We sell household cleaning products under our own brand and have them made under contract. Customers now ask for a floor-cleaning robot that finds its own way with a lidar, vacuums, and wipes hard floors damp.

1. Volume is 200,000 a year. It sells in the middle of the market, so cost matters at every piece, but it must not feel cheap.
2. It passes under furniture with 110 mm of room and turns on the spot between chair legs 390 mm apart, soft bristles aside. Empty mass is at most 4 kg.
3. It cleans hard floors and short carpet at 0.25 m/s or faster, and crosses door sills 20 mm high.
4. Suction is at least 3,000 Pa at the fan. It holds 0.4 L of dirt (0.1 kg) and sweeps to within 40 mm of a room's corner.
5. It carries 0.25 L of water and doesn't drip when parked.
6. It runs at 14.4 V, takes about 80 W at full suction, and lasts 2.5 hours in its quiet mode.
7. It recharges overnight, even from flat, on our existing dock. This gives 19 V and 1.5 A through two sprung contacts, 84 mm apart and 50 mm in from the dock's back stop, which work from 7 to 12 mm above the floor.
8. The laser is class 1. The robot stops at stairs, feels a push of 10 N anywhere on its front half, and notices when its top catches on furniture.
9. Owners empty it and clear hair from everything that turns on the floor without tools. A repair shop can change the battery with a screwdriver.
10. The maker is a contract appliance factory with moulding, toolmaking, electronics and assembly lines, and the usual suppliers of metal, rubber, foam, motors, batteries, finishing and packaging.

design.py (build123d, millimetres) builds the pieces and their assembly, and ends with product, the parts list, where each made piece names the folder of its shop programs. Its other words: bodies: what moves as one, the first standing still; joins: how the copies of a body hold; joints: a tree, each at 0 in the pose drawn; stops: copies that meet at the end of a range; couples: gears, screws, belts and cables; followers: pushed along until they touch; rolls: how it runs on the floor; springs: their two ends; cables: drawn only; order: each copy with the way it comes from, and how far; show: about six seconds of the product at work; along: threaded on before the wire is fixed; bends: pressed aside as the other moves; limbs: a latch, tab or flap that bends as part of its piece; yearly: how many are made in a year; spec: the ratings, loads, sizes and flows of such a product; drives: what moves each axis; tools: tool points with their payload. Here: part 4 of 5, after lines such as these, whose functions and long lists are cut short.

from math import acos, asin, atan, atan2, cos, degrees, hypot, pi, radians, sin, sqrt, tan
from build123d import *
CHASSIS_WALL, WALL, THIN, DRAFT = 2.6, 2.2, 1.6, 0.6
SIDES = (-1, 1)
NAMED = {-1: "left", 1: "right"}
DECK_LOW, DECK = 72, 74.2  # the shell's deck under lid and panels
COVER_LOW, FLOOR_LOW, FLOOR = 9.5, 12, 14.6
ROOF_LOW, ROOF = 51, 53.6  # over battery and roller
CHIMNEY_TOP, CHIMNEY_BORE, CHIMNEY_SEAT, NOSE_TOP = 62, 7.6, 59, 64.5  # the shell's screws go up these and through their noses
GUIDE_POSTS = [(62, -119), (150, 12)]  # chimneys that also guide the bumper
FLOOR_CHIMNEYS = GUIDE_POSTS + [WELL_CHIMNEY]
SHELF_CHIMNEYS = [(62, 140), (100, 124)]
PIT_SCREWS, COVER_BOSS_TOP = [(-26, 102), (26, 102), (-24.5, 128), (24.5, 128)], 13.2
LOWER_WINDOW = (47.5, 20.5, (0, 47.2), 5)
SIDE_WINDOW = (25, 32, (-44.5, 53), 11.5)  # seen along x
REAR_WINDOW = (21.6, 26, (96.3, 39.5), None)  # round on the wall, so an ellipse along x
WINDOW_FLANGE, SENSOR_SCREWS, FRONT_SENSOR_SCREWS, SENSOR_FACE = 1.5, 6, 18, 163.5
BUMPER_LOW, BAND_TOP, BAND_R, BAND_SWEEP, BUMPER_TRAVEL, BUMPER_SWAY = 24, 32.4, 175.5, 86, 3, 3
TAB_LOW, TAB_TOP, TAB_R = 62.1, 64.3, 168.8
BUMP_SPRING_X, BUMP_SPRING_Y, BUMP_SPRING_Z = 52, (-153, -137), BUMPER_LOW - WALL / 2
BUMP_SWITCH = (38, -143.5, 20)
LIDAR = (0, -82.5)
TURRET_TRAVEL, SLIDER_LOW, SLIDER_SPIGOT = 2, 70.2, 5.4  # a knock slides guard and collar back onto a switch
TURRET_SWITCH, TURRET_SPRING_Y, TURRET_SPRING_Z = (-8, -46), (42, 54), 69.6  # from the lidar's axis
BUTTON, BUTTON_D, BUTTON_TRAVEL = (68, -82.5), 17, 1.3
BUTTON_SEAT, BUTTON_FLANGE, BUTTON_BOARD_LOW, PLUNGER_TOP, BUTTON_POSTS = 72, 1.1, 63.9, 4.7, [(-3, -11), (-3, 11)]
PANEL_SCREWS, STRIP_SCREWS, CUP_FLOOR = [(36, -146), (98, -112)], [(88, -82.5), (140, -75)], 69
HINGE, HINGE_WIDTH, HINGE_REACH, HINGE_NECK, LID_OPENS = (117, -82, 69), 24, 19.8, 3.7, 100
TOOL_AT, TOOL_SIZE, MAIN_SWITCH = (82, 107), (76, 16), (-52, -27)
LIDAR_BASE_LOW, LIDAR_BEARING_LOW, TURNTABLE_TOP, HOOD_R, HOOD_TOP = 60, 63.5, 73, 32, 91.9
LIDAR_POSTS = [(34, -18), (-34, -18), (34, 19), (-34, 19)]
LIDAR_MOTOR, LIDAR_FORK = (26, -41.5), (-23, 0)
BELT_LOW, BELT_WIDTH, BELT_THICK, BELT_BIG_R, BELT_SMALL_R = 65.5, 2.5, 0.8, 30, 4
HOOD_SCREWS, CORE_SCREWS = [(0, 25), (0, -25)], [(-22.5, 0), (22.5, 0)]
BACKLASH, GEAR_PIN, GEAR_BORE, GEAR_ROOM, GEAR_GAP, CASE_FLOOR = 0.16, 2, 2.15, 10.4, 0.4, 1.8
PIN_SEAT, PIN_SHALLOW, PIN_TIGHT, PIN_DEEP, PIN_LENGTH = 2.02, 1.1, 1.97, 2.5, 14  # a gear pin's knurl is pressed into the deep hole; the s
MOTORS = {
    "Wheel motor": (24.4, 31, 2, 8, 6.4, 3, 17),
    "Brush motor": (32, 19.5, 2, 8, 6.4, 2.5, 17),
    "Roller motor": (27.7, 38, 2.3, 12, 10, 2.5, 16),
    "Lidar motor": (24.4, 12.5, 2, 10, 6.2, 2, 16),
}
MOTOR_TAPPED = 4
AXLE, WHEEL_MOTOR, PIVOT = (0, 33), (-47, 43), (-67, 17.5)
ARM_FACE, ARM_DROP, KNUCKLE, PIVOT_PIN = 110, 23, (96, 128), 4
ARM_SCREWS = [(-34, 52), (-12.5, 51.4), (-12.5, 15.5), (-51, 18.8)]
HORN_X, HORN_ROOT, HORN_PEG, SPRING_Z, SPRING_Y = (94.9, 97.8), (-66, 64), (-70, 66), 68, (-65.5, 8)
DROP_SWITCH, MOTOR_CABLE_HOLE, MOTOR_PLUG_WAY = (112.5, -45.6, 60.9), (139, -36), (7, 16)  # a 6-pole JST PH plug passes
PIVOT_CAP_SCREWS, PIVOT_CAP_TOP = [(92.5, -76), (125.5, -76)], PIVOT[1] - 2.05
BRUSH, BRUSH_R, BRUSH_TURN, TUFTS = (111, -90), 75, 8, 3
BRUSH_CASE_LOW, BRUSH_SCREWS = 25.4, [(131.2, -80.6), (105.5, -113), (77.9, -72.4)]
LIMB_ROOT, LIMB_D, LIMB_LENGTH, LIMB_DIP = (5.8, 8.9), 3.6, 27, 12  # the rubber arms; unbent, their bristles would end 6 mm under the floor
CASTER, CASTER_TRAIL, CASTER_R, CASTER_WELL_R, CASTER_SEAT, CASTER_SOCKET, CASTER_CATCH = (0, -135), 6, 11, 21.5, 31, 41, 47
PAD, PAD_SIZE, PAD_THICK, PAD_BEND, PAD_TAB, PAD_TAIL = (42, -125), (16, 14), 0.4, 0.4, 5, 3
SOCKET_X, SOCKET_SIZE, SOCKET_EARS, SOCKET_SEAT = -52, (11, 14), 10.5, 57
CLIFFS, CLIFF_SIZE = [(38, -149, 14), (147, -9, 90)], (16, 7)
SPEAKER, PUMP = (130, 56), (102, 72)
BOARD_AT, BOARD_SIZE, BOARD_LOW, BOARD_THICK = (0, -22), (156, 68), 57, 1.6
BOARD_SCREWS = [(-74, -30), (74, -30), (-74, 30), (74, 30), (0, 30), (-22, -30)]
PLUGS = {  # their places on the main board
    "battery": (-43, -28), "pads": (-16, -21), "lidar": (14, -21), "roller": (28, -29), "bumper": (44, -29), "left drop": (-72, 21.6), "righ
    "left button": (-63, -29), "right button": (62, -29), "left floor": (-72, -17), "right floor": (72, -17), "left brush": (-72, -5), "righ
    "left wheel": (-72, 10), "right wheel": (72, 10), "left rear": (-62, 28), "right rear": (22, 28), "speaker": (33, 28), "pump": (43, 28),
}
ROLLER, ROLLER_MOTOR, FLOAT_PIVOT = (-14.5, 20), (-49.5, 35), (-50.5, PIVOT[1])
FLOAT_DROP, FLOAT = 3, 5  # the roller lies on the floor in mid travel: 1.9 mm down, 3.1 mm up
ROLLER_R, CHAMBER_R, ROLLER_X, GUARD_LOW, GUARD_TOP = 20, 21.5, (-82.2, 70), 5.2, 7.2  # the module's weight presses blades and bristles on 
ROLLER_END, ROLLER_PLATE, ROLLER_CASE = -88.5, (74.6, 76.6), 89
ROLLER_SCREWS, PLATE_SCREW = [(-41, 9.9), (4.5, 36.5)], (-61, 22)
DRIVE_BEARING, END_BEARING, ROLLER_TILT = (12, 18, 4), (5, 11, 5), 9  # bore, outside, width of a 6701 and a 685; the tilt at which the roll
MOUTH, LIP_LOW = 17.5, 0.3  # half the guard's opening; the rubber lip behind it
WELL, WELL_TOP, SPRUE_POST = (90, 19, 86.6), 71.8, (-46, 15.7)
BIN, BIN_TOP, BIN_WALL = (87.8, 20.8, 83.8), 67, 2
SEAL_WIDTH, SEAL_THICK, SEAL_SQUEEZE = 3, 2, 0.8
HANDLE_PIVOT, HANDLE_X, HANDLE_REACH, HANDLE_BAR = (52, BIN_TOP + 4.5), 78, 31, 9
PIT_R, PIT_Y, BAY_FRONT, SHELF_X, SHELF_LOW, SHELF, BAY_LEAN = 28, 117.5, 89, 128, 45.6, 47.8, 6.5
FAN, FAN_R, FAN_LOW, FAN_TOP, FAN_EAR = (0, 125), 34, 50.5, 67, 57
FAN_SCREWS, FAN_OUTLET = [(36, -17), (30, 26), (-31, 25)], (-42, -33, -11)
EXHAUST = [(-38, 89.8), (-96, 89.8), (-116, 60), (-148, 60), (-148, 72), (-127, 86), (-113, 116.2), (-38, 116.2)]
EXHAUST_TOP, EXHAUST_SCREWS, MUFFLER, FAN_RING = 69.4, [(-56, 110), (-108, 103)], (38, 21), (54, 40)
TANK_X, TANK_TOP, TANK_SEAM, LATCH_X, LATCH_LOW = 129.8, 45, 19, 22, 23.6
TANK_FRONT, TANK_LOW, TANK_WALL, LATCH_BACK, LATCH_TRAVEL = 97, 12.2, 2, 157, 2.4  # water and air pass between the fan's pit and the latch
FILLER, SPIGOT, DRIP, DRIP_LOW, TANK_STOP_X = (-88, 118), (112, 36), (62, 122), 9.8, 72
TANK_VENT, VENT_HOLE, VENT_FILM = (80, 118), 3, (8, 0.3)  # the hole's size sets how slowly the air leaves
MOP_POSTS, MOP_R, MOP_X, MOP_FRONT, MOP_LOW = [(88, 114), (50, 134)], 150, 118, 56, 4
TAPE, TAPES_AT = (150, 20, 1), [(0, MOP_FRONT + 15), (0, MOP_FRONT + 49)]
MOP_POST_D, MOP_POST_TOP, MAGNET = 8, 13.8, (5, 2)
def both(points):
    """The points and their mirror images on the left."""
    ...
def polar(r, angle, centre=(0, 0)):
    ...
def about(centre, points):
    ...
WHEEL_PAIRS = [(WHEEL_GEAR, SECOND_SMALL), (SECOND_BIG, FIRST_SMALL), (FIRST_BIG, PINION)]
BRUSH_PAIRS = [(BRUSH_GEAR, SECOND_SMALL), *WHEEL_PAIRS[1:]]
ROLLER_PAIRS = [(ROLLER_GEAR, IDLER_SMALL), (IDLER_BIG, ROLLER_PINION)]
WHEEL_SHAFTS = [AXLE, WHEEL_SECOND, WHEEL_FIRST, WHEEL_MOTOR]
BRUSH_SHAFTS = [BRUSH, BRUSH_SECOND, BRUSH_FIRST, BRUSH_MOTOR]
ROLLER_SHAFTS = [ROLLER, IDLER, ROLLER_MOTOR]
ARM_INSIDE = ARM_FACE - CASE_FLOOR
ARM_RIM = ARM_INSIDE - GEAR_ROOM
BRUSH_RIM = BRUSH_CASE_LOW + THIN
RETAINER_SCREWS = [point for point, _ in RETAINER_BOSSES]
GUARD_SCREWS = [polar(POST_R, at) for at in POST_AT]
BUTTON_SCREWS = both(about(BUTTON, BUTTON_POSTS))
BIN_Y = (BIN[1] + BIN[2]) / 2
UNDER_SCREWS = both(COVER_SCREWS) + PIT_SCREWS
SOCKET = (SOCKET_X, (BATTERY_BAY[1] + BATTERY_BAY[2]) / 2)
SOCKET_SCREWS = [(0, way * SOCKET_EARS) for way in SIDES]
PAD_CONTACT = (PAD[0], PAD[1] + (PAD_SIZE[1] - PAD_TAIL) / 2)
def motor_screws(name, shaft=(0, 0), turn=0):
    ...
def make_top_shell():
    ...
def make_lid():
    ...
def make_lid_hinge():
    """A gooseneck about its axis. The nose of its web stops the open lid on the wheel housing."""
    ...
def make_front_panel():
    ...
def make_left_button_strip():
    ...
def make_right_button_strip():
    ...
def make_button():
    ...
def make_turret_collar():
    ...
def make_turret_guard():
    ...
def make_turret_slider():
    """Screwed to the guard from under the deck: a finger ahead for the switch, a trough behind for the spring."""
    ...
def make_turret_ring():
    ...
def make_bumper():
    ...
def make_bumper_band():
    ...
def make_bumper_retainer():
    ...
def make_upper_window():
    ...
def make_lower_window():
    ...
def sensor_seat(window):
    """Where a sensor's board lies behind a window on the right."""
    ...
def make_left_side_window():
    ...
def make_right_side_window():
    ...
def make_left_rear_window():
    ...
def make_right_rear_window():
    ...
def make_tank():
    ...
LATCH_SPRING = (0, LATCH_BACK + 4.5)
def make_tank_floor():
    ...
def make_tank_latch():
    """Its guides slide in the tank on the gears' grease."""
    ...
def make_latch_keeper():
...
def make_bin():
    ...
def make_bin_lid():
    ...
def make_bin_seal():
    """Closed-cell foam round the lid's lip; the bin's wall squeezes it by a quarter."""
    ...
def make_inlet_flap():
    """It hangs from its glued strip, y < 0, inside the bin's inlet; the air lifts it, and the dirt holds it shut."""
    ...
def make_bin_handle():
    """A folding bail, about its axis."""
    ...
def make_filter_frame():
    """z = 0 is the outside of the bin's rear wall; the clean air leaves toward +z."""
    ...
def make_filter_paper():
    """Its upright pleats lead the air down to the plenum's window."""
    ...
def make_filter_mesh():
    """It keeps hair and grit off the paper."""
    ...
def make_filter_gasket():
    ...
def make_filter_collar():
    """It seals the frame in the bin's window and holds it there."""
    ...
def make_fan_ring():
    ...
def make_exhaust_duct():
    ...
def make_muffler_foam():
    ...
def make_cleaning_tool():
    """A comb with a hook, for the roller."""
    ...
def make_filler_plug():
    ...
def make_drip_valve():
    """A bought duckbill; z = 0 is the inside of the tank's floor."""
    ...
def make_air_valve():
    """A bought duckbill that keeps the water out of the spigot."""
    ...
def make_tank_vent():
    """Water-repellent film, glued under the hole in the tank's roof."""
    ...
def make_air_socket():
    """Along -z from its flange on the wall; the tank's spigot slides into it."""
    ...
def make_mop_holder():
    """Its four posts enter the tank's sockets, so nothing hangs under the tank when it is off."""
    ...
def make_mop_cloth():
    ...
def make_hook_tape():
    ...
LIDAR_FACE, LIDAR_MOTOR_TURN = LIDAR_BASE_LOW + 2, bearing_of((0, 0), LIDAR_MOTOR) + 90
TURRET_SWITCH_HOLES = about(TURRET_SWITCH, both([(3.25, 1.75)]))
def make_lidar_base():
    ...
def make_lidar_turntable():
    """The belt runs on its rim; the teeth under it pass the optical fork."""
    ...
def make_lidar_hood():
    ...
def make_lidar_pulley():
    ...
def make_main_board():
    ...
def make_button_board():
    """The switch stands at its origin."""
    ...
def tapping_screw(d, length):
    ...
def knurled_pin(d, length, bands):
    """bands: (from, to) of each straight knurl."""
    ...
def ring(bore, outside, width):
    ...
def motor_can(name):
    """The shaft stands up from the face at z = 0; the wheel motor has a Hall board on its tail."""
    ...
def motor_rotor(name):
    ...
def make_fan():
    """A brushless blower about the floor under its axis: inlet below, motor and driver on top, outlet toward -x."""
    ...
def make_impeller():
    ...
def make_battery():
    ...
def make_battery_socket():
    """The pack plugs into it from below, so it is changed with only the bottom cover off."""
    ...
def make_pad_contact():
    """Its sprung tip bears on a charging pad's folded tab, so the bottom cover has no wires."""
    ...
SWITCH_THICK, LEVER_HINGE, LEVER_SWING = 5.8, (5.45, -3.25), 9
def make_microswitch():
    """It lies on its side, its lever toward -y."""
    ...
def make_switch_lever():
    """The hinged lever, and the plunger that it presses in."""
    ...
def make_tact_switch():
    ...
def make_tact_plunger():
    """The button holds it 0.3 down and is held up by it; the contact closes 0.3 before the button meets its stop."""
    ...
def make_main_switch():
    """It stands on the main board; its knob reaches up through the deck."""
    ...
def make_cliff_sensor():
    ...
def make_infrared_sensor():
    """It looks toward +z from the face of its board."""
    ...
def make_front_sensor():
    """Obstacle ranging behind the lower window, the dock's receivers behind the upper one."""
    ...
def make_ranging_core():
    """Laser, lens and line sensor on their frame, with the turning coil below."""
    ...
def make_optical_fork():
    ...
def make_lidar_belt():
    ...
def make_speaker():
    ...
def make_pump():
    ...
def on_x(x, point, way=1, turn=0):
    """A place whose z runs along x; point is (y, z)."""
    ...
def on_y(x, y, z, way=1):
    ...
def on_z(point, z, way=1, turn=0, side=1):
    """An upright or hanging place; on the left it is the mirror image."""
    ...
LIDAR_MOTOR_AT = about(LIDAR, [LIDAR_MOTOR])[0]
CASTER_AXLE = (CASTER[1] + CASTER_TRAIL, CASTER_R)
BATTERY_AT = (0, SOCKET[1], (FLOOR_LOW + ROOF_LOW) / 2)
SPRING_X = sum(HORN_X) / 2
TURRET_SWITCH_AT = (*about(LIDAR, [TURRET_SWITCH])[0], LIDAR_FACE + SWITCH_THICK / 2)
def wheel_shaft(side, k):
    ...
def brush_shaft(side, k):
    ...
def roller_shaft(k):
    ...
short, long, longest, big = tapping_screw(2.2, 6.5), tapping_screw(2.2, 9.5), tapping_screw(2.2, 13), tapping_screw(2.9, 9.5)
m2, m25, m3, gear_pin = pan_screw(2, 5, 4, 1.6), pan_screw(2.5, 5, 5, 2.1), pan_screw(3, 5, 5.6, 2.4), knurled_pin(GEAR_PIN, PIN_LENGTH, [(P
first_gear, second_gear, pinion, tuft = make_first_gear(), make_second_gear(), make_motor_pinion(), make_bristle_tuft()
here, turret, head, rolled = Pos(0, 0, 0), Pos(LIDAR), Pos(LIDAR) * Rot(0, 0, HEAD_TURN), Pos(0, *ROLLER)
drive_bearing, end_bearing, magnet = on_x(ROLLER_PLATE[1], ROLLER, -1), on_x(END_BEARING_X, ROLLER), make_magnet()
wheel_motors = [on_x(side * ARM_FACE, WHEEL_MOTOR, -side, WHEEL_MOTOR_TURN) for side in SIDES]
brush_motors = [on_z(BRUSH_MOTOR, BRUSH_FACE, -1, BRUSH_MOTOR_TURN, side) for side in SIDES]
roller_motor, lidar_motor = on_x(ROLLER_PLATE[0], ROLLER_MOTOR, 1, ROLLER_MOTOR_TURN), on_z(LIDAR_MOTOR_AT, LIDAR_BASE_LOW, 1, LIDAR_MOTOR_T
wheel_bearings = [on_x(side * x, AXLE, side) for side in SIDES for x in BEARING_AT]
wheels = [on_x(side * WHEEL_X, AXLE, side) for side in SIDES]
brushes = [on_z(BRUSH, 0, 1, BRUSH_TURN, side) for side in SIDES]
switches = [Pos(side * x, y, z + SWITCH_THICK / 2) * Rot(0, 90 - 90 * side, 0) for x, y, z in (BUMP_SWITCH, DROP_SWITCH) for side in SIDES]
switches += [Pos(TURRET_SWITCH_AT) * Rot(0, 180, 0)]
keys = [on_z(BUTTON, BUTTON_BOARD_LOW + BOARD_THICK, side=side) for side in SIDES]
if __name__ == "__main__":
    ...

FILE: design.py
    seats = [on_x(side * x, (y, z), side) for x, y, z in map(sensor_seat, (SIDE_WINDOW, REAR_WINDOW)) for side in SIDES]

    def each(places, piece):
        return [place * piece for place in places]

    def downward(points, z):
        return [on_z(point, z) for point in points]

    def upward(points, z):
        return [on_z(point, z, -1) for point in points]

    def on_motors(name, motors, plate):
        return [motor * Pos(*point, plate) for motor in motors for point in motor_screws(name)]

    assembly = Compound(children=[
        here * make_chassis(),  # Chassis-1
        here * make_bottom_cover(),  # Bottom cover-1
        *each(upward(UNDER_SCREWS, COVER_BOSS_TOP - 1.8), short),  # Cover screw
        *each(downward(both([PAD]), COVER_LOW - PAD_THICK), make_charging_pad()),  # Charging pad
        *each(downward(both([PAD_CONTACT]), 0), make_pad_contact()),  # Pad contact
        Pos(BATTERY_AT) * make_battery(),  # Battery-1
        Pos(SOCKET) * make_battery_socket(),  # Battery socket-1
        *each(downward(about(SOCKET, SOCKET_SCREWS), SOCKET_SEAT + THIN), short),  # Socket screw
        *each(downward([BATTERY_AT[:2]], FLOOR_LOW) + upward([BATTERY_AT[:2]], ROOF_LOW), make_battery_pad()),  # Battery pad
        here * make_top_shell(),  # Top shell-1
        *each(upward(both(FLOOR_CHIMNEYS + SHELF_CHIMNEYS), CHIMNEY_SEAT), tapping_screw(2.9, 13)),  # Shell screw
        here * make_lid(),  # Lid-1
        *each([Pos(side * HINGE[0], *HINGE[1:]) for side in SIDES], make_lid_hinge()),  # Lid hinge
        here * make_front_panel(),  # Front panel-1
        here * make_left_button_strip(),  # Left button strip-1
        here * make_right_button_strip(),  # Right button strip-1
        *each(upward(both(PANEL_SCREWS + STRIP_SCREWS), CUP_FLOOR - 1.8), short),  # Panel screw
        *each(downward(both([BUTTON]), 0), make_button()),  # Button
        turret * make_turret_collar(),  # Turret collar-1
        turret * make_turret_guard(),  # Turret guard-1
        turret * make_turret_ring(),  # Turret ring-1
        turret * make_turret_slider(),  # Turret slider-1
        turret * on_y(0, TURRET_SPRING_Y[0], TURRET_SPRING_Z) * make_turret_spring(),  # Turret spring-1
        *each(upward(about(LIDAR, GUARD_SCREWS), SLIDER_LOW), longest),  # Turret screw
        on_z(MAIN_SWITCH, BOARD_LOW + BOARD_THICK) * make_main_switch(),  # Main switch-1
        on_z(TOOL_AT, DECK - 3) * make_cleaning_tool(),  # Cleaning tool-1
        here * make_left_rear_window(),  # Left rear window-1
        here * make_right_rear_window(),  # Right rear window-1
        here * make_bumper(),  # Bumper-1
        here * make_bumper_band(),  # Bumper band-1
        here * make_bumper_retainer(),  # Bumper retainer-1
        *each(upward(RETAINER_SCREWS, BUMPER_LOW - WALL), short),  # Retainer screw
        *each([on_y(side * BUMP_SPRING_X, BUMP_SPRING_Y[0], BUMP_SPRING_Z) for side in SIDES], make_bumper_spring()),  # Bumper spring
        here * make_upper_window(),  # Upper window-1
        here * make_lower_window(),  # Lower window-1
        here * make_left_side_window(),  # Left side window-1
        here * make_right_side_window(),  # Right side window-1
        here * make_front_sensor(),  # Front sensor-1
        *each([on_y(side * FRONT_SENSOR_SCREWS, 1.6 - SENSOR_FACE, LOWER_WINDOW[2][1]) for side in SIDES], short),  # Sensor screw
        *each(seats, make_infrared_sensor()),  # Infrared sensor
        *each([seat * on_z((0, way * SENSOR_SCREWS), -1.6, -1) for seat in seats for way in SIDES], tapping_screw(1.7, 5.5)),  # Infrared screw
        *each([on_z((x, y), FLOOR, 1, turn, side) for x, y, turn in CLIFFS for side in SIDES], make_cliff_sensor()),  # Cliff sensor
        *each(switches, make_microswitch()),  # Microswitch
        *each(switches, make_switch_lever()),  # Switch lever
        *each([on_z(point, z + SWITCH_THICK) for point, z in switch_holes(1) + [(about(LIDAR, TURRET_SWITCH_HOLES)[0], LIDAR_FACE)]], tapping_screw(1.7, 10)),  # Switch screw
        on_z(BOARD_AT, BOARD_LOW) * make_main_board(),  # Main board-1
        *each([key * Pos(0, 0, -BOARD_THICK) for key in keys], make_button_board()),  # Button board
        *each(downward(about(BOARD_AT, BOARD_SCREWS), BOARD_LOW + BOARD_THICK) + downward(BUTTON_SCREWS, BUTTON_BOARD_LOW + BOARD_THICK), short),  # Board screw
        *each(keys, make_tact_switch()),  # Tact switch
        *each(keys, make_tact_plunger()),  # Tact plunger
        on_z(SPEAKER, FLOOR + 2) * make_speaker(),  # Speaker-1
        here * make_left_gear_arm(),  # Left gear arm-1
        here * make_right_gear_arm(),  # Right gear arm-1
        here * make_left_arm_cover(),  # Left arm cover-1
        here * make_right_arm_cover(),  # Right arm cover-1
        *each([on_x(side * (ARM_RIM - THIN), point, -side) for side in SIDES for point in ARM_SCREWS], long),  # Arm screw
        *each([on_x(side * (KNUCKLE[0] - 4), PIVOT, side) for side in SIDES], knurled_pin(PIVOT_PIN, 40, [(17.5, 22.5)])),  # Pivot pin
        *each([Pos(0, 0, FLOOR_LOW + PIVOT_CAP_TOP) * Rot(0, 180, 0), here], make_pivot_cap()),  # Pivot cap
        *each(upward(both(PIVOT_CAP_SCREWS), FLOOR_LOW), long),  # Pivot cap screw
        *each([on_y(side * SPRING_X, SPRING_Y[0], SPRING_Z) for side in SIDES], make_wheel_spring()),  # Wheel spring
        *each(wheel_motors, motor_can("Wheel motor")),  # Wheel motor
        *each(wheel_motors, motor_rotor("Wheel motor")),  # Wheel motor rotor
        *each(wheel_bearings, ring(8.6, 13, 5)),  # Wheel bearing outer
        *each(wheel_bearings, ring(6, 8.2, 5)),  # Wheel bearing inner
        *each([wheel_shaft(side, 0) for side in SIDES], make_wheel_gear()),  # Wheel gear
        *each([on_x(side * (ARM_INSIDE - AXLE_SEAT), AXLE, side) for side in SIDES], make_axle()),  # Axle
        *each(wheels, make_wheel_hub()),  # Wheel hub
        *each(wheels, make_tyre()),  # Tyre
        *each([on_x(side * AXLE_TIP, AXLE, side) for side in SIDES], ring(3.2, 7, 0.5)),  # Wheel washer
        *each([on_x(side * (AXLE_TIP + 0.5), AXLE, side) for side in SIDES], m3),  # Wheel screw
        *each([shaft(side, 1) for shaft in (wheel_shaft, brush_shaft) for side in SIDES], second_gear),  # Second gear
        *each([shaft(side, 2) for shaft in (wheel_shaft, brush_shaft) for side in SIDES], first_gear),  # First gear
        *each([shaft(side, 3) for shaft in (wheel_shaft, brush_shaft) for side in SIDES], pinion),  # Motor pinion
        *each([shaft(side, k) * Pos(0, 0, -PIN_SHALLOW) for shaft in (wheel_shaft, brush_shaft) for side in SIDES for k in (1, 2)] + [roller_shaft(1) * on_z((0, 0), PIN_LENGTH - PIN_DEEP, -1)], gear_pin),  # Gear pin
        *each(on_motors("Wheel motor", wheel_motors, CASE_FLOOR), m3),  # Wheel motor screw
        *each(on_motors("Brush motor", brush_motors, CASE_FLOOR) + on_motors("Roller motor", [roller_motor], ROLLER_PLATE[1] - ROLLER_PLATE[0]), m25),  # Motor screw
        *each(on_motors("Lidar motor", [lidar_motor], LIDAR_FACE - LIDAR_BASE_LOW), m2),  # Lidar motor screw
        here * make_left_brush_case(),  # Left brush case-1
        here * make_right_brush_case(),  # Right brush case-1
        here * make_left_brush_plate(),  # Left brush plate-1
        here * make_right_brush_plate(),  # Right brush plate-1
        *each([on_z(point, BRUSH_RIM + 2, side=side) for side in SIDES for point in BRUSH_SCREWS], long),  # Brush case screw
        *each(brush_motors, motor_can("Brush motor")),  # Brush motor
        *each(brush_motors, motor_rotor("Brush motor")),  # Brush motor rotor
        *each([brush_shaft(side, 0) for side in SIDES], make_brush_gear()),  # Brush gear
        *each(upward(both([BRUSH]), NECK_LOW), make_felt_seal()),  # Felt seal
        *each(brushes, make_brush_hub()),  # Brush hub
        *each([brush * limb_place(k) for brush in brushes for k in range(TUFTS)], make_brush_arm()),  # Brush arm
        *each([brush * Rot(0, 0, 360 * k / TUFTS) for brush in brushes for k in range(TUFTS)], tuft),  # Bristle tuft
        Pos(CASTER) * make_caster_fork(),  # Caster fork-1
        on_x(0, CASTER_AXLE) * make_caster_roller(),  # Caster roller-1
        on_x(-11, CASTER_AXLE) * knurled_pin(3, 22, [(19, 21.5)]),  # Caster pin-1
        on_z(CASTER, STEM_LOW) * make_caster_stem(),  # Caster stem-1
        here * make_roller_housing(),  # Roller housing-1
        here * make_roller_plate(),  # Roller plate-1
        here * make_roller_gear_case(),  # Roller gear case-1
        *each([on_x(ROLLER_PLATE[1] + THIN, point) for point in ROLLER_SCREWS], long),  # Roller drive screw
        on_x(ROLLER_PLATE[1] + THIN, PLATE_SCREW) * short,  # Roller case screw-1
        roller_motor * motor_can("Roller motor"),  # Roller motor-1
        roller_motor * motor_rotor("Roller motor"),  # Roller motor rotor-1
        roller_shaft(0) * make_roller_gear(),  # Roller gear-1
        roller_shaft(1) * make_roller_idler(),  # Roller idler-1
        roller_shaft(2) * make_roller_pinion(),  # Roller pinion-1
        rolled * make_roller_core(),  # Roller core-1
        rolled * make_roller_sleeve(),  # Roller sleeve-1
        *each([rolled * Rot(360 * (k + 0.5) / BLADES, 0, 0) for k in range(BLADES)], make_bristle_row()),  # Bristle row
        here * make_roller_bush(),  # Roller bush-1
        drive_bearing * ring(14.6, *DRIVE_BEARING[1:]),  # Drive bearing outer-1
        drive_bearing * ring(DRIVE_BEARING[0], 14.2, DRIVE_BEARING[2]),  # Drive bearing inner-1
        end_bearing * ring(7.3, *END_BEARING[1:]),  # End bearing outer-1
        end_bearing * ring(END_BEARING[0], 6.9, END_BEARING[2]),  # End bearing inner-1
        here * make_roller_guard(),  # Roller guard-1
        Pos(ROLLER_X[0], ROLLER[0] + MOUTH) * make_guard_lip(),  # Guard lip-1
        here * make_bellows(),  # Bellows-1
        here * make_bin(),  # Bin-1
        here * make_bin_lid(),  # Bin lid-1
        Pos(0, BIN_Y, BIN_TOP - SEAL_THICK) * make_bin_seal(),  # Bin seal-1
        FLAP_PLACE * make_inlet_flap(),  # Inlet flap-1
        Pos(0, *HANDLE_PIVOT) * make_bin_handle(),  # Bin handle-1
        *each([on_x(side * (HANDLE_X - 6), HANDLE_PIVOT, side) for side in SIDES], knurled_pin(2, 8, [(0.6, 3.6)])),  # Handle pin
        FILTER_PLACE * make_filter_frame(),  # Filter frame-1
        FILTER_PLACE * make_filter_paper(),  # Filter paper-1
        FILTER_PLACE * make_filter_mesh(),  # Filter mesh-1
        FILTER_PLACE * Pos(0, 0, 1.2) * make_filter_gasket(),  # Filter gasket-1
        FILTER_PLACE * Pos(0, 0, -2) * make_filter_collar(),  # Filter collar-1
        Pos(FAN) * make_fan(),  # Fan-1
        Pos(FAN) * make_impeller(),  # Impeller-1
        on_z(FAN, SHELF) * make_fan_ring(),  # Fan ring-1
        *each(downward(about(FAN, FAN_SCREWS), FAN_EAR + 2), big),  # Fan screw
        here * make_exhaust_duct(),  # Exhaust duct-1
        *each(downward(EXHAUST_SCREWS, EXHAUST_TOP), short),  # Duct screw
        on_y(-81, EXHAUST[-1][1] - THIN, (SHELF + EXHAUST_TOP - THIN) / 2, -1) * make_muffler_foam(),  # Muffler foam-1
        on_z(PUMP, FLOOR) * make_pump(),  # Pump-1
        on_y(SPIGOT[0], WELL[2], SPIGOT[1], -1) * make_air_socket(),  # Air socket-1
        here * make_tank(),  # Tank-1
        here * make_tank_floor(),  # Tank floor-1
        here * make_tank_latch(),  # Tank latch-1
        here * make_latch_keeper(),  # Latch keeper-1
        on_z(LATCH_SPRING, LATCH_LOW - LATCH_TRAVEL) * make_latch_spring(),  # Latch spring-1
        on_z(FILLER, TANK_TOP - 0.2) * make_filler_plug(),  # Filler plug-1
        *each(downward(both([DRIP]), TANK_LOW + TANK_WALL), make_drip_valve()),  # Drip valve
        on_z(TANK_VENT, TANK_TOP - TANK_WALL, -1) * make_tank_vent(),  # Tank vent-1
        on_y(SPIGOT[0], TANK_FRONT + TANK_WALL + (SPIGOT[1] - TANK_SEAM) * tan(radians(DRAFT)), SPIGOT[1]) * make_air_valve(),  # Air valve-1
        here * make_mop_holder(),  # Mop holder-1
        *each(downward(both(MOP_POSTS), MOP_POST_TOP), magnet),  # Tank magnet
        *each(upward(both(MOP_POSTS), MOP_POST_TOP), magnet),  # Mop magnet
        *each(downward(TAPES_AT, MOP_LOW), make_hook_tape()),  # Hook tape
        here * make_mop_cloth(),  # Mop cloth-1
        turret * make_lidar_base(),  # Lidar base-1

        *each(downward(about(LIDAR, LIDAR_POSTS), LIDAR_FACE), big),  # Lidar screw
        on_z(LIDAR, LIDAR_BEARING_LOW) * ring(20, 23.8, 7),  # Lidar bearing inner-1
        on_z(LIDAR, LIDAR_BEARING_LOW) * ring(24.3, 32, 7),  # Lidar bearing outer-1
        on_z(LIDAR, LIDAR_FACE) * ring(12, 15.9, 8),  # Lidar coil-1
        turret * on_z(LIDAR_FORK, LIDAR_FACE) * make_optical_fork(),  # Optical fork-1
        lidar_motor * motor_can("Lidar motor"),  # Lidar motor-1
        lidar_motor * motor_rotor("Lidar motor"),  # Lidar motor rotor-1
        Pos(LIDAR_MOTOR_AT) * make_lidar_pulley(),  # Lidar pulley-1
        turret * make_lidar_belt(),  # Lidar belt-1
        head * make_lidar_turntable(),  # Lidar turntable-1
        head * make_lidar_hood(),  # Lidar hood-1
        head * make_ranging_core(),  # Ranging core-1
        *each([head * place for place in upward(HOOD_SCREWS + CORE_SCREWS, TURNTABLE_TOP - 2)], short),  # Head screw
    ])


# ================================================================ The product
WHITE, GREY, BLACK, SMOKED, NATURAL = "#e4e4e4 plastic", "#77787a plastic", "black plastic", "#4a4a4e plastic", "#efeadc plastic"
X, Y, Z = Vector(1, 0, 0), Vector(0, 1, 0), Vector(0, 0, 1)


def made(material, finish, *names, **words):
    return {name: {"folder": name.lower().replace(" ", "_"), "material": material, "finish": finish, **words} for name in names}


def standard(size, *names):
    return {name: {"bought": size} for name in names}


def unit(name, bought, material, finish, grams, **words):
    return {name: {"bought": bought, "material": material, "finish": finish, "grams": grams, **words}}


def motor(name, bought, grams):
    d = MOTORS[name][5]
    threads = [{"male": False, "d": d, "pitch": {2: 0.4, 2.5: 0.45, 3: 0.5}[d], "from": [*point, 0], "to": [*point, -MOTOR_TAPPED]} for point in motor_screws(name)]
    bought += ", knurled shaft"
    return unit(name, bought, "steel", "zinc steel", round(grams * 0.65), threads=threads) | unit(f"{name} rotor", bought, "steel", "steel", round(grams * 0.35))


def copies(name, count, lot=1):
    """The lot-th run of count copies."""
    return [f"{name}-{number}" for number in range((lot - 1) * count + 1, lot * count + 1)]


def one(*names, number=1):
    return [f"{name}-{number}" for name in names]


def hinge(name, on, at, axis, **words):
    return {"name": name, "type": "hinge", "on": on, "moves": name, "at": list(at), "axis": list(axis), **words}


def slide(name, on, at, axis, travel, **words):
    return {"name": name, "type": "slide", "on": on, "moves": name, "at": list(at), "axis": list(axis), "range": [0, travel], **words}


def put(names, way=None, travel=30, **words):
    return {"put": [names] if isinstance(names, str) else names, **({} if way is None else {"from": list(way), "travel": travel}), **words}


def group(name, *steps):
    return {"group": name, "steps": list(steps)}


def gear_train(joints, gears, pairs):
    return [{"follows": joints[k + 1], "drive": joints[k], "ratio": -big[1] / small[1], "between": [gears[k + 1], gears[k]]} for k, (big, small) in enumerate(pairs)]


pieces = (
    made("ABS", "#3a3b3d plastic", "Chassis", "Bottom cover", "Roller housing", "Exhaust duct", "Lidar base", "Lidar turntable", "Pivot cap")
    | made("PA6-GF30", BLACK, "Left brush case", "Right brush case", "Left brush plate", "Right brush plate", "Roller plate", "Roller gear case", "Roller core")
    | made("PC-ABS", WHITE, "Top shell", "Bumper", "Turret guard", "Lid", "Lid hinge")
    | made("ABS", WHITE, "Front panel", "Left button strip", "Right button strip", "Button", "Turret collar", "Filter frame", "Cleaning tool")
    | made("ABS", "chrome", "Turret ring")
    | made("ABS", "#a9aaac plastic", "Lidar hood")
    | made("ABS", GREY, "Bumper retainer", "Roller guard", "Bin lid", "Bin handle", "Tank latch", "Mop holder")
    | made("PC", SMOKED, "Tank", "Tank floor", "Latch keeper", "Bin")
    | made("PC", BLACK, "Upper window", "Lower window", "Left side window", "Right side window", "Left rear window", "Right rear window")
    | made("PA6-GF30", BLACK, "Left gear arm", "Right gear arm", "Left arm cover", "Right arm cover")
    | made("PA6-GF30", GREY, "Wheel hub")
    | made("PA6", NATURAL, "Motor pinion", "Second gear", "Roller idler", "Caster roller")
    | made("PA6", BLACK, "Brush hub")
    | made("acetal (POM)", NATURAL, "First gear", "Wheel gear", "Brush gear", "Roller gear", "Roller pinion", "Roller bush", "Lidar pulley", "Turret slider")
    | made("acetal (POM)", BLACK, "Caster fork")
    | made("rubber EPDM", "#77787a rubber", "Bumper band")
    | made("rubber EPDM", "black rubber", "Air socket", "Guard lip", "Brush arm", "Inlet flap", "Bellows")
    | made("rubber NR", "black rubber", "Tyre", "Roller sleeve")
    | made("silicone", "grey rubber", "Filler plug")
    | made("foam", "black foam", "Battery pad", "Bin seal", "Filter gasket", "Filter collar", "Fan ring", "Muffler foam")
    | made("felt", "grey felt", "Felt seal")
    | made("fabric", "grey fabric", "Mop cloth")
    | made("brass C260", "nickel", "Charging pad", set=True)
    | made("cold-heading steel C10C", "zinc steel", "Caster stem")
    | made("cold-heading steel C10C", "zinc steel", "Axle", threads=[{"male": False, "d": 3, "pitch": 0.5, "from": [0, 0, AXLE_LENGTH], "to": [0, 0, AXLE_LENGTH - AXLE_TAPPED]}])
    | made("spring steel", "steel", "Wheel spring", "Bumper spring", "Turret spring")
    | made("stainless steel 304", "stainless steel", "Latch spring")
    | made("FR4", "green", "Main board", "Button board")
    | standard("TAPPING 2.2x6.5", "Cover screw", "Panel screw", "Retainer screw", "Sensor screw", "Board screw", "Roller case screw", "Duct screw", "Head screw", "Socket screw")
    | standard("TAPPING 1.7x5.5", "Infrared screw") | standard("TAPPING 1.7x10", "Switch screw")
    | standard("TAPPING 2.2x9.5", "Arm screw", "Brush case screw", "Roller drive screw", "Pivot cap screw")
    | standard("TAPPING 2.2x13", "Turret screw")
    | standard("TAPPING 2.9x9.5", "Fan screw", "Lidar screw") | standard("TAPPING 2.9x13", "Shell screw")
    | standard("ISO7045 M2x5", "Lidar motor screw") | standard("ISO7045 M2.5x5", "Motor screw") | standard("ISO7045 M3x5", "Wheel screw", "Wheel motor screw")  # all with a locking patch
    | standard("ISO7089 M3", "Wheel washer")
    | unit("Gear pin", "knurled pin 2 x 14", "steel", "steel", 0.35)
    | unit("Pivot pin", "knurled pin 4 x 40", "steel", "steel", 3.9)
    | unit("Handle pin", "knurled pin 2 x 8", "stainless steel 304", "stainless steel", 0.2)
    | unit("Caster pin", "knurled pin 3 x 22", "stainless steel 304", "stainless steel", 1.2)
    | standard("BEARING 686", "Wheel bearing outer", "Wheel bearing inner") | standard("BEARING 6804", "Lidar bearing outer", "Lidar bearing inner")
    | standard("BEARING 685", "End bearing outer", "End bearing inner")
    | unit("Drive bearing outer", "sealed ball bearing 6701-2RS, 12 x 18 x 4", "steel", "steel", 2)
    | unit("Drive bearing inner", "sealed ball bearing 6701-2RS, 12 x 18 x 4", "steel", "steel", 1.1)
    | motor("Wheel motor", "DC motor 370, 14.4 V 4 W, 4700 rpm at 8 mN m, with Hall encoder", 56)
    | motor("Brush motor", "DC motor 500, 14.4 V 1.5 W, 7200 rpm at 1.8 mN m", 45)
    | motor("Roller motor", "DC motor 385, 14.4 V 12 W, 8400 rpm at 13 mN m", 82)
    | motor("Lidar motor", "DC motor 300, 5 V 0.3 W, 2500 rpm at 0.6 mN m", 22)
    | unit("Fan", "brushless fan motor with blower and driver, 14.4 V 40 W, 4000 Pa", "PBT-GF30", BLACK, 120)
    | unit("Impeller", "brushless fan motor with blower and driver, 14.4 V 40 W, 4000 Pa", "PBT-GF30", NATURAL, 30)
    | unit("Battery", "lithium-ion pack 4S2P 18650, 14.4 V 5200 mAh, with protection board and thermistor", "PVC", "blue plastic", 410)
    | unit("Battery socket", "blade socket, 3 poles, 30 V 15 A", "PA6", NATURAL, 2)
    | unit("Pad contact", "spring contact with barbed barrel, 3 A, 1.5 mm stroke", "brass C360", "brass", 0.4)
    | unit("Drip valve", "push-in duckbill check valve 5 mm, opens at 2 kPa", "silicone", "grey rubber", 0.2)
    | unit("Air valve", "push-in duckbill check valve 2.5 mm, opens at 2 kPa", "silicone", "grey rubber", 0.1)
    | unit("Tank vent", "self-adhesive vent of PTFE film, 8 mm, 20 mL/min at 2 kPa through a 3 mm hole", "fabric", "white fabric", 0.1)
    | unit("Pump", "diaphragm air pump 5 V 0.6 W, 0.2 L/min", "ABS", NATURAL, 14)
    | unit("Speaker", "loudspeaker 28 mm, 8 ohm 1 W", "ABS", BLACK, 6)
    | unit("Main switch", "slide switch SS-12D06 for boards, 9 mm knob, 30 V 3 A", "PA6", "red plastic", 2)
    | unit("Microswitch", "microswitch D2F with hinge lever, 30 V 0.1 A", "PBT-GF30", BLACK, 0.6)
    | unit("Switch lever", "microswitch D2F with hinge lever, 30 V 0.1 A", "stainless spring steel 301", "stainless steel", 0.1)
    | unit("Tact switch", "tact switch 6 x 6 x 5 with rubber dome, 1.3 mm travel, 12 V 50 mA, 1.6 N", "PA6", BLACK, 0.2)
    | unit("Tact plunger", "tact switch 6 x 6 x 5 with rubber dome, 1.3 mm travel, 12 V 50 mA, 1.6 N", "PA6", BLACK, 0.05)
    | unit("Cliff sensor", "snap-in reflective infrared sensor 3.3 V 20 mA", "PC", BLACK, 1.5)
    | unit("Infrared sensor", "infrared sensor module 3.3 V 20 mA", "FR4", "green plastic", 1)
    | unit("Front sensor", "obstacle ranging and dock receiver module 3.3 V 60 mA", "FR4", "green plastic", 7)
    | unit("Ranging core", "laser triangulation core, class 1, 8 m, 5 V 1 W, with receiving coil and optical link", "ABS", BLACK, 26)
    | unit("Lidar coil", "wireless power coil 5 V 1.5 W with driver and photodiode", "copper", "copper", 4)
    | unit("Optical fork", "slotted optical switch, 3 mm gap, 3.3 V", "PC", BLACK, 0.4)
    | unit("Lidar belt", "rubber stretch belt 2.5 x 0.8", "rubber EPDM", "black rubber", 0.5)
    | unit("Bristle tuft", "nylon bristle tuft 50 mm", "PA6", BLACK, 0.4, flexible=True)
    | unit("Bristle row", "nylon bristle strip 150 mm", "PA6", "#d8d8d8 plastic", 2.5)
    | unit("Filter paper", "pleated filter paper, class E11, 0.034 m2", "paper", "white paper", 6)
    | unit("Filter mesh", "woven nylon mesh, 0.3 mm openings", "PA6", "white fabric", 0.5)
    | unit("Tank magnet", "disc magnet N35, 5 x 2, nickel plated", "steel", "nickel", 0.3) | unit("Mop magnet", "disc magnet N35, 5 x 2, nickel plated", "steel", "nickel", 0.3)
    | unit("Hook tape", "self-adhesive hook tape 20 mm", "fabric", "white fabric", 1)
)

bodies = {"frame": ["Chassis-1"]}
joins, joints, stops, couples, followers, drives, springs, order = ([] for _ in range(8))

# ---- Wheel modules and side brushes
for number, side in enumerate(SIDES, 1):
    name, out = NAMED[side], X * side
    mine = lambda *names: one(*names, number=number)
    arm, cover, case, plate = one(*(f"{name.title()} {piece}" for piece in ("gear arm", "arm cover", "brush case", "brush plate")))
    outers, inners, pins = copies("Wheel bearing outer", 2, number), copies("Wheel bearing inner", 2, number), copies("Gear pin", 2, number)
    gears = mine("Wheel gear", "Second gear", "First gear", "Motor pinion")
    train = [f"{name} wheel{part}" for part in ("", " second gear", " first gear", " rotor")]
    bodies[f"{name} arm"] = [arm, cover, *mine("Wheel motor", "Pivot pin"), *outers, *pins, *copies("Arm screw", 4, number), *copies("Wheel motor screw", 2, number)]
    bodies |= dict(zip(train, ([gears[0], *mine("Axle", "Wheel hub", "Tyre", "Wheel washer", "Wheel screw"), *inners], gears[1:2], gears[2:3], [gears[3], *mine("Wheel motor rotor")])))
    joins += [[part, arm, "press"] for part in outers + mine("Pivot pin")] + [[inner, *mine("Axle"), "press"] for inner in inners]
    joins += [[pin, cover, "press"] for pin in pins] + [[*mine(piece, "Axle"), "press"] for piece in ("Wheel gear", "Wheel hub")]
    joins += [[*mine("Tyre", "Wheel hub"), "press"], [*mine("Motor pinion", "Wheel motor rotor"), "press"]]  # the tyre is stretched over the rim's lugs
    joints += [hinge(f"{name} arm", "frame", (side * ARM_FACE, *PIVOT), -X, range=[0, ARM_DROP], holds_by="load", lifted=True)]  # the robot's weight holds it up against its spring
    joints += [hinge(joint, f"{name} arm", (side * ARM_INSIDE, *shaft), X) for joint, shaft in zip(train, WHEEL_SHAFTS)]
    stops += [{"joint": f"{name} arm", "at": 0, "between": [arm, "Chassis-1"]}, {"joint": f"{name} arm", "at": ARM_DROP, "between": [cover, "Chassis-1"]}]
    couples += gear_train(train, gears, WHEEL_PAIRS)
    drives += [{"joint": train[0], "by": mine("Wheel motor", "Wheel motor rotor"), "rated": 0.33, "peak": 1.1, "speed": 520}]
    springs += [{"copy": f"Wheel spring-{number}", "from": [f"{name} arm", [side * SPRING_X, SPRING_Y[0], SPRING_Z]], "to": ["frame", [side * SPRING_X, SPRING_Y[1], SPRING_Z]]}]
    for switch, k, (x, y, z), cam in ((f"{name} bump switch", number, BUMP_SWITCH, "Bumper retainer-1"), (f"{name} drop switch", number + 2, DROP_SWITCH, cover)):
        bodies[switch] = [f"Switch lever-{k}"]
        joints += [hinge(switch, "frame", (side * (x + LEVER_HINGE[0]), y + LEVER_HINGE[1], z + SWITCH_THICK / 2), Z * -side, range=[0, LEVER_SWING], holds_by=one("Microswitch", "Switch lever", number=k))]
        followers += [{"joint": switch, "between": [f"Switch lever-{k}", cam], "toward": -1}]
    order += [
        group(f"{name} wheel", put(mine("Wheel hub")), put(mine("Tyre"), -out)),
        group(f"{name} gears", put(cover), put(pins, out), put(gears[1], out), put(gears[2], out)),
        group(f"{name} wheel module", put(arm), put([outers[0], inners[0]], -out), put(gears[0], -out),
              put(mine("Axle"), -out, 40),  # a tube through the empty outer seat backs the first bearing's inner ring
              put([outers[1], inners[1]], out),  # pressed by both rings, with the axle's head on the anvil
              put(mine("Wheel motor", "Wheel motor rotor"), out), put(copies("Wheel motor screw", 2, number), -out), put(gears[3], -out), put(f"@{name} gears", -out),
              put(copies("Arm screw", 4, number), -out), put(f"@{name} wheel", out), put(mine("Wheel washer"), out), put(mine("Wheel screw"), out), put(mine("Pivot pin"), out, 60)),
    ]

    pins, screws = copies("Gear pin", 2, number + 2), copies("Motor screw", 2, number)
    limbs, tufts = copies("Brush arm", TUFTS, number), copies("Bristle tuft", TUFTS, number)
    gears = mine("Brush gear") + one("Second gear", "First gear", "Motor pinion", number=number + 2)
    train = [f"{name} brush{part}" for part in ("", " second gear", " first gear", " rotor")]
    bodies |= dict(zip(train, ([gears[0], *mine("Brush hub"), *limbs, *tufts], gears[1:2], gears[2:3], [gears[3], *mine("Brush motor rotor")])))
    joins += [[limb, part, "glue"] for limb, tuft in zip(limbs, tufts) for part in (tuft, *mine("Brush hub"))] + [[pin, plate, "press"] for pin in pins]
    joins += [[gears[3], *mine("Brush motor rotor"), "press"], [*mine("Felt seal"), plate, "glue"]]
    joins += [[*mine("Brush hub", "Brush gear"), "snap"]]  # it comes off by hand
    joints += [hinge(joint, "frame", (side * x, y, BRUSH_RIM), Z * -side) for joint, (x, y) in zip(train, BRUSH_SHAFTS)]
    couples += gear_train(train, gears, BRUSH_PAIRS)
    drives += [{"joint": train[0], "by": mine("Brush motor", "Brush motor rotor"), "rated": 0.06, "peak": 0.25, "speed": 900}]
    order += [
        group(f"{name} brush motor", put(case), put(mine("Brush motor", "Brush motor rotor"), Z), put(screws, -Z), put(gears[3], -Z)),
        group(f"{name} brush drive", put(plate), put(pins, Z), put(gears[1], Z), put(gears[2], Z), put(gears[0], Z, 45), put(f"@{name} brush motor", Z), put(mine("Felt seal"), -Z)),
        group(f"{name} brush", put(mine("Brush hub")),
              *[put(part, Vector(*polar(1, 90 - side * (90 - BRUSH_TURN) + 360 * k / TUFTS), -tan(radians(LIMB_DIP))), 15) for k in range(TUFTS) for part in (limbs[k], tufts[k])]),
    ]

    bodies |= {f"{name} button": mine("Button"), f"{name} key": mine("Tact plunger")}
    joints += [slide(f"{name} button", "frame", (side * BUTTON[0], BUTTON[1], DECK), -Z, BUTTON_TRAVEL),
               slide(f"{name} key", "frame", (side * BUTTON[0], BUTTON[1], BUTTON_BOARD_LOW + PLUNGER_TOP), -Z, BUTTON_TRAVEL, holds_by=mine("Tact switch", "Tact plunger"))]
    followers += [{"joint": f"{name} button", "between": mine("Button", "Tact plunger"), "toward": 1}]  # the finger presses the button, and the button the key
    stops += [{"joint": f"{name} button", "at": 0, "between": [*mine("Button"), f"{name.title()} button strip-1"]}, {"joint": f"{name} button", "at": BUTTON_TRAVEL, "between": [*mine("Button"), "Top shell-1"]}]
    springs += [{"copy": f"Bumper spring-{number}", "from": ["bumper", [side * BUMP_SPRING_X, BUMP_SPRING_Y[0], BUMP_SPRING_Z]], "to": ["frame", [side * BUMP_SPRING_X, BUMP_SPRING_Y[1], BUMP_SPRING_Z]]}]
    side_window, rear_window = one(f"{name.title()} side window", f"{name.title()} rear window")
    joins += [[side_window, "Bumper-1", "glue"], [rear_window, "Top shell-1", "glue"], [*mine("Tact switch", "Button board"), "solder"], [*mine("Battery pad"), "Battery-1", "glue"],
              [*mine("Lid hinge"), "Lid-1", "weld"], [*mine("Handle pin"), "Bin lid-1", "press"], [*mine("Drip valve"), "Tank floor-1", "press"], [*mine("Pad contact"), "Chassis-1", "press"]]
    joins += [[*mine("Charging pad"), "Bottom cover-1", "stake"]]
    joins += [[*mine("Hook tape"), piece, "glue"] for piece in one("Mop holder", "Mop cloth")]  # the cloth only clings to the hooks, and peels off
    order += [group(f"{name} button board", put(mine("Button board")), put(mine("Tact switch", "Tact plunger"), Z))]

# ---- Roller, fan, lidar, caster, and what a hand moves
rows = copies("Bristle row", BLADES)
bodies |= {
    "roller float": [*one("Roller housing", "Roller plate", "Roller gear case", "Roller case screw", "Roller motor", "Roller bush", "Roller guard", "Guard lip", "Drive bearing outer", "End bearing outer"),
                     *copies("Roller drive screw", 2), *copies("Motor screw", 2, 3), "Gear pin-9"],
    "roller": one("Roller core", "Roller sleeve", "Roller gear", "Drive bearing inner", "End bearing inner") + rows,
    "roller idler": one("Roller idler"),
    "roller rotor": one("Roller motor rotor", "Roller pinion"),
    "fan": one("Impeller"),
    "lidar": one("Lidar turntable", "Lidar hood", "Ranging core", "Lidar bearing outer") + copies("Head screw", 4),
    "lidar rotor": one("Lidar motor rotor", "Lidar pulley"),
    "caster": one("Caster fork", "Caster pin"),
    "caster roller": one("Caster roller"),
    "bumper": one("Bumper", "Bumper band", "Bumper retainer", "Upper window", "Lower window", "Left side window", "Right side window", "Front sensor")
    + copies("Retainer screw", 6) + copies("Sensor screw", 2) + copies("Infrared sensor", 2) + copies("Infrared screw", 4),
    "turret": one("Turret guard", "Turret ring", "Turret collar", "Turret slider") + copies("Turret screw", 3),
    "turret switch": ["Switch lever-5"],
    "lid": ["Lid-1", *copies("Lid hinge", 2)],
    "bin": one("Bin", "Bin lid", "Bin seal", "Inlet flap", "Filter frame", "Filter paper", "Filter mesh", "Filter gasket", "Filter collar") + copies("Handle pin", 2),
    "handle": one("Bin handle"),
    "tank": one("Tank", "Tank floor", "Latch keeper", "Latch spring", "Filler plug", "Air valve", "Tank vent", "Mop holder", "Mop cloth") + copies("Drip valve", 2) + copies("Hook tape", 2)
    + copies("Tank magnet", 4) + copies("Mop magnet", 4),
    "latch": one("Tank latch"),
}
joins += [[*one(a, b), how] for how, pairs in {
    "press": [("Roller pinion", "Roller motor rotor"), ("Roller sleeve", "Roller core"), ("Lidar pulley", "Lidar motor rotor"), ("Caster pin", "Caster fork"),
              ("Drive bearing outer", "Roller plate"), ("Drive bearing inner", "Roller gear"), ("End bearing outer", "Roller bush"), ("End bearing inner", "Roller core"),
              ("Filter collar", "Bin"), ("Filler plug", "Tank"), ("Air valve", "Tank")],
    "glue": [("Turret ring", "Turret guard"), ("Bumper band", "Bumper"), ("Upper window", "Bumper"), ("Lower window", "Bumper"), ("Bellows", "Chassis"), ("Speaker", "Chassis"), ("Pump", "Chassis"),
             ("Air socket", "Chassis"), ("Fan ring", "Chassis"), ("Muffler foam", "Exhaust duct"), ("Filter paper", "Filter frame"), ("Filter gasket", "Filter frame"), ("Filter collar", "Filter frame"),
             ("Filter mesh", "Filter frame"), ("Bin seal", "Bin lid"), ("Inlet flap", "Bin"), ("Tank vent", "Tank"), ("Bellows", "Roller housing"),
             ("Guard lip", "Roller guard"), ("Lidar coil", "Lidar base"), ("Optical fork", "Lidar base"), ("Lidar bearing inner", "Lidar base"), ("Lidar bearing outer", "Lidar turntable")],
    "weld": [("Tank floor", "Tank"), ("Latch keeper", "Tank")],  # ultrasonic, like the lid's hinges
    "snap": [("Roller guard", "Roller housing"), ("Bin lid", "Bin"), ("Caster stem", "Chassis")],  # they come off by hand
    "solder": [("Main switch", "Main board")],
    "rests": [("Cleaning tool", "Top shell")],
}.items() for a, b in pairs]
bends = [one("Bellows", "Roller housing")]  # its collar is glued on the spigot, and its folds give as the float moves
for tank_magnet, mop_magnet in zip(copies("Tank magnet", 4), copies("Mop magnet", 4)):
    joins += [[tank_magnet, "Tank floor-1", "glue"], [mop_magnet, "Mop holder-1", "glue"], [mop_magnet, tank_magnet, "magnet"]]
joins += [[row, "Roller sleeve-1", "glue"] for row in rows] + [["Gear pin-9", "Roller plate-1", "press"]]
joins += [[sensor, "Chassis-1", "snap"] for sensor in copies("Cliff sensor", 4)]
roller_train = ["roller", "roller idler", "roller rotor"]
joints += [
    hinge("roller float", "frame", (0, *FLOAT_PIVOT), X, range=[-FLOAT_DROP, FLOAT], holds_by="load", lifted=True),  # the floor carries it; it drops when the robot is lifted
    *[hinge(joint, "roller float", (ROLLER_PLATE[1], *shaft), X) for joint, shaft in zip(roller_train, ROLLER_SHAFTS)],
    hinge("fan", "frame", (*FAN, FAN_TOP), Z),
    hinge("lidar", "frame", (*LIDAR, BELT_LOW), Z),
    hinge("lidar rotor", "frame", (*LIDAR_MOTOR_AT, BELT_LOW), Z),
    hinge("caster", "frame", (*CASTER, CASTER_SEAT), Z),
    hinge("caster roller", "caster", (0, *CASTER_AXLE), X),
    slide("bumper", "frame", (0, GUIDE_POSTS[0][1], TAB_LOW), Y, BUMPER_TRAVEL),  # its vee slots also let it give 2.4 mm to either side, where the retainer's ribs meet the rim
    slide("turret", "frame", (*LIDAR, DECK), Y, TURRET_TRAVEL),
    hinge("turret switch", "frame", Vector(TURRET_SWITCH_AT) + Vector(-LEVER_HINGE[0], LEVER_HINGE[1]), Z, range=[0, LEVER_SWING], holds_by=one("Microswitch", "Switch lever", number=5)),
    hinge("lid", "frame", HINGE, X, range=[0, LID_OPENS], holds_by="hand"),  # past upright, its weight keeps it on the stop
    slide("bin", "frame", (0, BIN_Y, BIN_TOP), Z, 70, comes_out=True, lifts_off=True, after={"lid": LID_OPENS}),
    hinge("handle", "bin", (0, *HANDLE_PIVOT), X, range=[0, 180], after={"lid": LID_OPENS}),
    slide("tank", "frame", (0, TANK_FRONT, TANK_SEAM), Y, 130, comes_out=True, after={"latch": LATCH_TRAVEL}),
    slide("latch", "tank", (*LATCH_SPRING, LATCH_LOW), -Z, LATCH_TRAVEL),
]
stops += [{"joint": joint, "at": at, "between": one(a, b)} for joint, at, a, b in (
    ("roller float", -FLOAT_DROP, "Roller housing", "Bottom cover"), ("roller float", FLOAT, "Roller housing", "Chassis"), ("bumper", 0, "Bumper", "Chassis"), ("bumper", BUMPER_TRAVEL, "Bumper", "Chassis"),
    ("bumper", BUMPER_TRAVEL, "Bumper retainer", "Chassis"),
    ("turret", 0, "Turret slider", "Top shell"), ("turret", TURRET_TRAVEL, "Turret slider", "Top shell"),
    ("lid", 0, "Lid", "Top shell"), ("lid", LID_OPENS, "Lid hinge", "Chassis"), ("bin", 0, "Bin", "Chassis"), ("handle", 0, "Bin handle", "Bin lid"), ("handle", 180, "Bin handle", "Bin lid"),
    ("tank", 0, "Tank", "Chassis"), ("latch", 0, "Tank latch", "Latch keeper"), ("latch", LATCH_TRAVEL, "Tank latch", "Tank"))]
couples += gear_train(roller_train, one("Roller gear", "Roller idler", "Roller pinion"), ROLLER_PAIRS)
couples += [{"follows": "lidar rotor", "drive": "lidar", "between": one("Lidar pulley", "Lidar turntable"), "belt": "Lidar belt-1"}]
drives += [
    {"joint": "roller", "by": one("Roller motor", "Roller motor rotor"), "rated": 0.07, "peak": 0.3, "speed": 7800},
    {"joint": "fan", "by": one("Fan", "Impeller"), "rated": 0.014, "peak": 0.02, "speed": 120000},
    {"joint": "lidar", "by": one("Lidar motor", "Lidar motor rotor"), "rated": 0.003, "peak": 0.012, "speed": 2160},
]
followers += [{"joint": "turret switch", "between": ["Switch lever-5", "Turret slider-1"], "toward": -1}]
springs += [{"copy": "Turret spring-1", "from": ["turret", [0, LIDAR[1] + TURRET_SPRING_Y[0], TURRET_SPRING_Z]], "to": ["frame", [0, LIDAR[1] + TURRET_SPRING_Y[1], TURRET_SPRING_Z]]}]
springs += [{"copy": "Latch spring-1", "from": ["tank", [*LATCH_SPRING, LATCH_LOW - LATCH_TRAVEL]], "to": ["latch", [*LATCH_SPRING, LATCH_LOW - LATCH_TRAVEL + SPRINGS["latch"][2]]]}]

order += [
    group("roller end", put("Roller bush-1"), put(one("End bearing outer", "End bearing inner"), X)),
    group("roller", put("Roller core-1"), put("Roller sleeve-1", -X, 170), *[put(row, Vector(0, *polar(1, 360 * (k + 0.5) / BLADES + CHEVRON / 2)), 20) for k, row in enumerate(rows)], put("@roller end", -X)),
    group("roller drive", put("Roller plate-1"), put(one("Roller motor", "Roller motor rotor"), -X), put(copies("Motor screw", 2, 3), X), put("Gear pin-9", X),
          put(one("Drive bearing outer", "Drive bearing inner"), X), put("Roller gear-1", X), put("Roller pinion-1", X), put("Roller idler-1", X), put("Roller gear case-1", X), put("Roller case screw-1", X)),
    group("roller module", put("Roller housing-1"), put("@roller drive", X, 60), put(copies("Roller drive screw", 2), X)),
    group("roller guard", put("Roller guard-1"), put("Guard lip-1", -Z)),
    group("caster", put("Caster fork-1"), put("Caster stem-1", -Z, 45), put("Caster roller-1", -Z), put("Caster pin-1", X, 45)),
    group("lidar head", put("Lidar turntable-1"), put("Ranging core-1", Z), put("Lidar hood-1", Z), put(copies("Head screw", 4), -Z)),
    group("lidar", put("Lidar base-1"), put(one("Lidar motor", "Lidar motor rotor"), -Z), put(copies("Lidar motor screw", 2), Z), put(one("Lidar pulley", "Lidar coil", "Optical fork"), Z),
          put(one("Lidar bearing inner", "Lidar bearing outer"), Z), put("@lidar head", Z), put("Lidar belt-1", in_place="wound"),  # the belt is stretched over the hood
          put(one("Microswitch", "Switch lever", number=5), Z), put("Switch screw-5", Z)),
    group("main board", put("Main board-1"), put("Main switch-1", Z)),
    group("turret slider", put("Turret slider-1"), put("Turret spring-1", Z)),
    group("battery", put("Battery-1"), put("Battery pad-1", -Z), put("Battery pad-2", Z)),
    group("exhaust", put("Exhaust duct-1"), put("Muffler foam-1", -Z)),
    group("bumper", put("Bumper-1"), put("Bumper band-1", -Y, 170), put(one("Upper window", "Lower window"), Y), put("Left side window-1", X), put("Right side window-1", -X),
          put("Infrared sensor-1", X), put("Infrared sensor-2", -X), put(copies("Infrared screw", 2), X), put(copies("Infrared screw", 2, 2), -X), put("Front sensor-1", Y), put(copies("Sensor screw", 2), Y)),
    group("lid", put("Lid-1"), put(copies("Lid hinge", 2), -Z)),
    group("top", put("Top shell-1"), put("Left rear window-1", X), put("Right rear window-1", -X), put("Infrared sensor-3", X), put("Infrared sensor-4", -X),
          put(copies("Infrared screw", 2, 3), X), put(copies("Infrared screw", 2, 4), -X),
          put(one("Cleaning tool", "Turret collar") + copies("Button", 2), Z), put("Turret guard-1", Z), put("Turret ring-1", Z), put("@turret slider", -Z), put(copies("Turret screw", 3), -Z),
          put("@lid", Z, 50), put("Front panel-1", Z, 40), put(one("Left button strip", "Right button strip"), Z, 40), put(copies("Panel screw", 8), -Z)),
    group("bottom cover", put("Bottom cover-1"), put(copies("Charging pad", 2), -Z)),
    group("filter", put("Filter frame-1"), put("Filter paper-1", -Y), put("Filter gasket-1", Y), put("Filter collar-1", -Y), put("Filter mesh-1", -Y)),
    group("bin lid", put("Bin lid-1"), put("Bin seal-1", -Z), put("Bin handle-1", Z), put("Handle pin-1", -X), put("Handle pin-2", X)),
    group("bin", put("Bin-1"), put("Inlet flap-1", path=[[0, 5, 0], [0, 5, 50]]), put("@filter", Y), put("@bin lid", Z)),
    group("tank top", put("Tank-1"), put("Air valve-1", path=[[0, 7, 0], [0, 7, -25]]), put("Tank vent-1", -Z)),
    group("tank", put("Tank floor-1"), put(copies("Drip valve", 2), Z), put("@tank top", Z), put(copies("Tank magnet", 4), -Z),
          put(one("Latch spring", "Filler plug"), Z), put("Tank latch-1", Z, 40), put("Latch keeper-1", Z)),
    group("mop", put("Mop holder-1"), put(copies("Mop magnet", 4), Z), put(copies("Hook tape", 2), -Z), put("Mop cloth-1", -Z)),
    put("Chassis-1"), put(copies("Cliff sensor", 4), Z, 70), put(copies("Pad contact", 2), -Z), put("Battery socket-1", Z), put(copies("Socket screw", 2), Z),
    put("@left brush drive", Z, 70), put("@right brush drive", Z, 70), put(copies("Brush case screw", 6), Z, 50),
    *[put(f"@{NAMED[side]} wheel module", -Z, 90, turn={"at": [0, *PIVOT], "axis": [-1, 0, 0], "angle": 14}) for side in SIDES],
    put("@roller module", -Z, 60), put(copies("Pivot cap", 2), -Z), put(copies("Pivot cap screw", 4), -Z),
    put("Bellows-1", path=[[0, 15, 0], [0, 15, 60]]), put(copies("Wheel spring", 2), Z),
    put(one("Speaker", "Pump", "Air socket", "Fan ring"), Z, 70),
    *[put(one("Microswitch", "Switch lever", number=number), Z, 60) for number in range(1, 5)], put(copies("Switch screw", 4), Z, 60),
    put(one("Fan", "Impeller"), Z, 50), put(copies("Fan screw", 3), Z), put("@exhaust", Z), put(copies("Duct screw", 2), Z),
    put("@main board", Z), put("@left button board", Z), put("@right button board", Z), put(copies("Board screw", len(BOARD_SCREWS) + 4), Z),
    put("@lidar", Z, 40), put(copies("Lidar screw", 4), Z, 45),
    put("@bumper", Z, 70), put(copies("Bumper spring", 2), Z, 70), put("Bumper retainer-1", -Y, 190), put(copies("Retainer screw", 6), -Z),
    put("@bin", Z, 80), put("@top", Z, 90), put(copies("Shell screw", 10), -Z, 70),
    put("@tank", Y, 130, turn={"at": [0, BAY_FRONT, SPIGOT[1]], "axis": [-1, 0, 0], "angle": 1.7}),
    put("@battery", -Z, 50), put("@bottom cover", -Z), put(copies("Cover screw", len(UNDER_SCREWS)), -Z), put("@left brush", -Z), put("@right brush", -Z),
    put("@caster", -Z, 50), put("@roller", path=[[-8, 0, 0], [-8, 0, -50]], turn={"at": [CROWN_X, *ROLLER], "axis": [0, -1, 0], "angle": ROLLER_TILT}), put("@roller guard", -Z), put("@mop", -Z),
]

# ---- Cables
# Battery rail, 14.4 V (16.8 V full), 5.5 A at full suction, 10.6 A peak, 2 A in the quiet mode that lasts 2.5 hours:
#   pack -> socket -> "battery" plug (4 + 4 contacts of 3 A) -> slow 8 A fuse -> 50 A transistor, whose gate the main switch works. From it:
#   wheel motors, 0.4 A, limited to 1.5 A each: a DRV8870 bridge each, which also brakes; "wheel" plugs (2 A)
#   roller motor, 1 A, 3 A peak, and brush motors, 0.15 A, 0.6 A peak: low-side switches with diodes, shunts and resettable fuses; "roller" plug (3 A), "brush" plugs (2 A)
#   fan, 2.8 A: its own driver, with a speed input and a tacho output; "fan" plug (3 A)
# Dock rail, 19 V, 1.5 A: pads -> spring contacts -> "pads" plug -> diode -> CN3704 charger (1 A, 16.8 V, trickle start, the pack's thermistor) -> pack side of the switch.
#   It needs no controller, so it revives a flat pack.
# 5 V rail, 1.4 A, from a TPS5430 that the battery rail or the dock feeds: navigation computer, pump ("pump" plug), amplifier ("speaker" plug)
#   and, behind a switch, lidar coil and lidar motor ("lidar" plug).
# 3.3 V rail, 0.4 A, from 5 V: motion controller, gyroscope, buttons ("button" plugs), drop switches ("drop" plugs) and, behind a switch: two-channel encoders
#   ("wheel" plugs); cliff sensors, wall sensors and bumper switches ("floor" plugs); front sensor ("bumper" plug); rear receivers ("rear" plugs);
#   optical fork and turret switch ("lidar" plug). Asleep, the robot takes 7 mA.
# A button, a dropped wheel or a lost floor stops the drives; the main switch cuts them.
# Power crosses the lidar's joint by two coils and data by light, so no cable turns with the head.
PLUG_TOP = BOARD_LOW + BOARD_THICK + 6


def lead(d, plug, *points, side=1, finishes=("red rubber", "black rubber"), poles=(2, 2), along=0, top=PLUG_TOP):
    """Cores side by side, from a plug of the main board through points (x, y, z) or (x, y, z, body), which are given for the right side.

    At the two ends the cores part to their poles, which lie so far apart, and so far along the plug from its middle.
    """
    route = [(Vector(side * x, y, z), body[0] if body else "frame") for x, y, z, *body in points]
    if plug:
        route.insert(0, (Vector(*about(BOARD_AT, [PLUGS[plug]])[0], top) + Vector(along, 0), "frame"))
    cores = [{"d": d, "finish": finish, "through": []} for finish in finishes]
    across = (route[1][0] - route[0][0]).cross(Z)
    for k, (point, body) in enumerate(route):
        way = (route[min(k + 1, len(route) - 1)][0] - route[max(k - 1, 0)][0]).normalized()
        across = (across - way * across.dot(way)).normalized()
        apart = {0: poles[0], len(route) - 1: poles[1]}.get(k, d + 0.1)
        for n, core in enumerate(cores):
            core["through"].append([body, list(point + across * apart * ((len(cores) - 1) / 2 - n)), list(way)])
    return cores
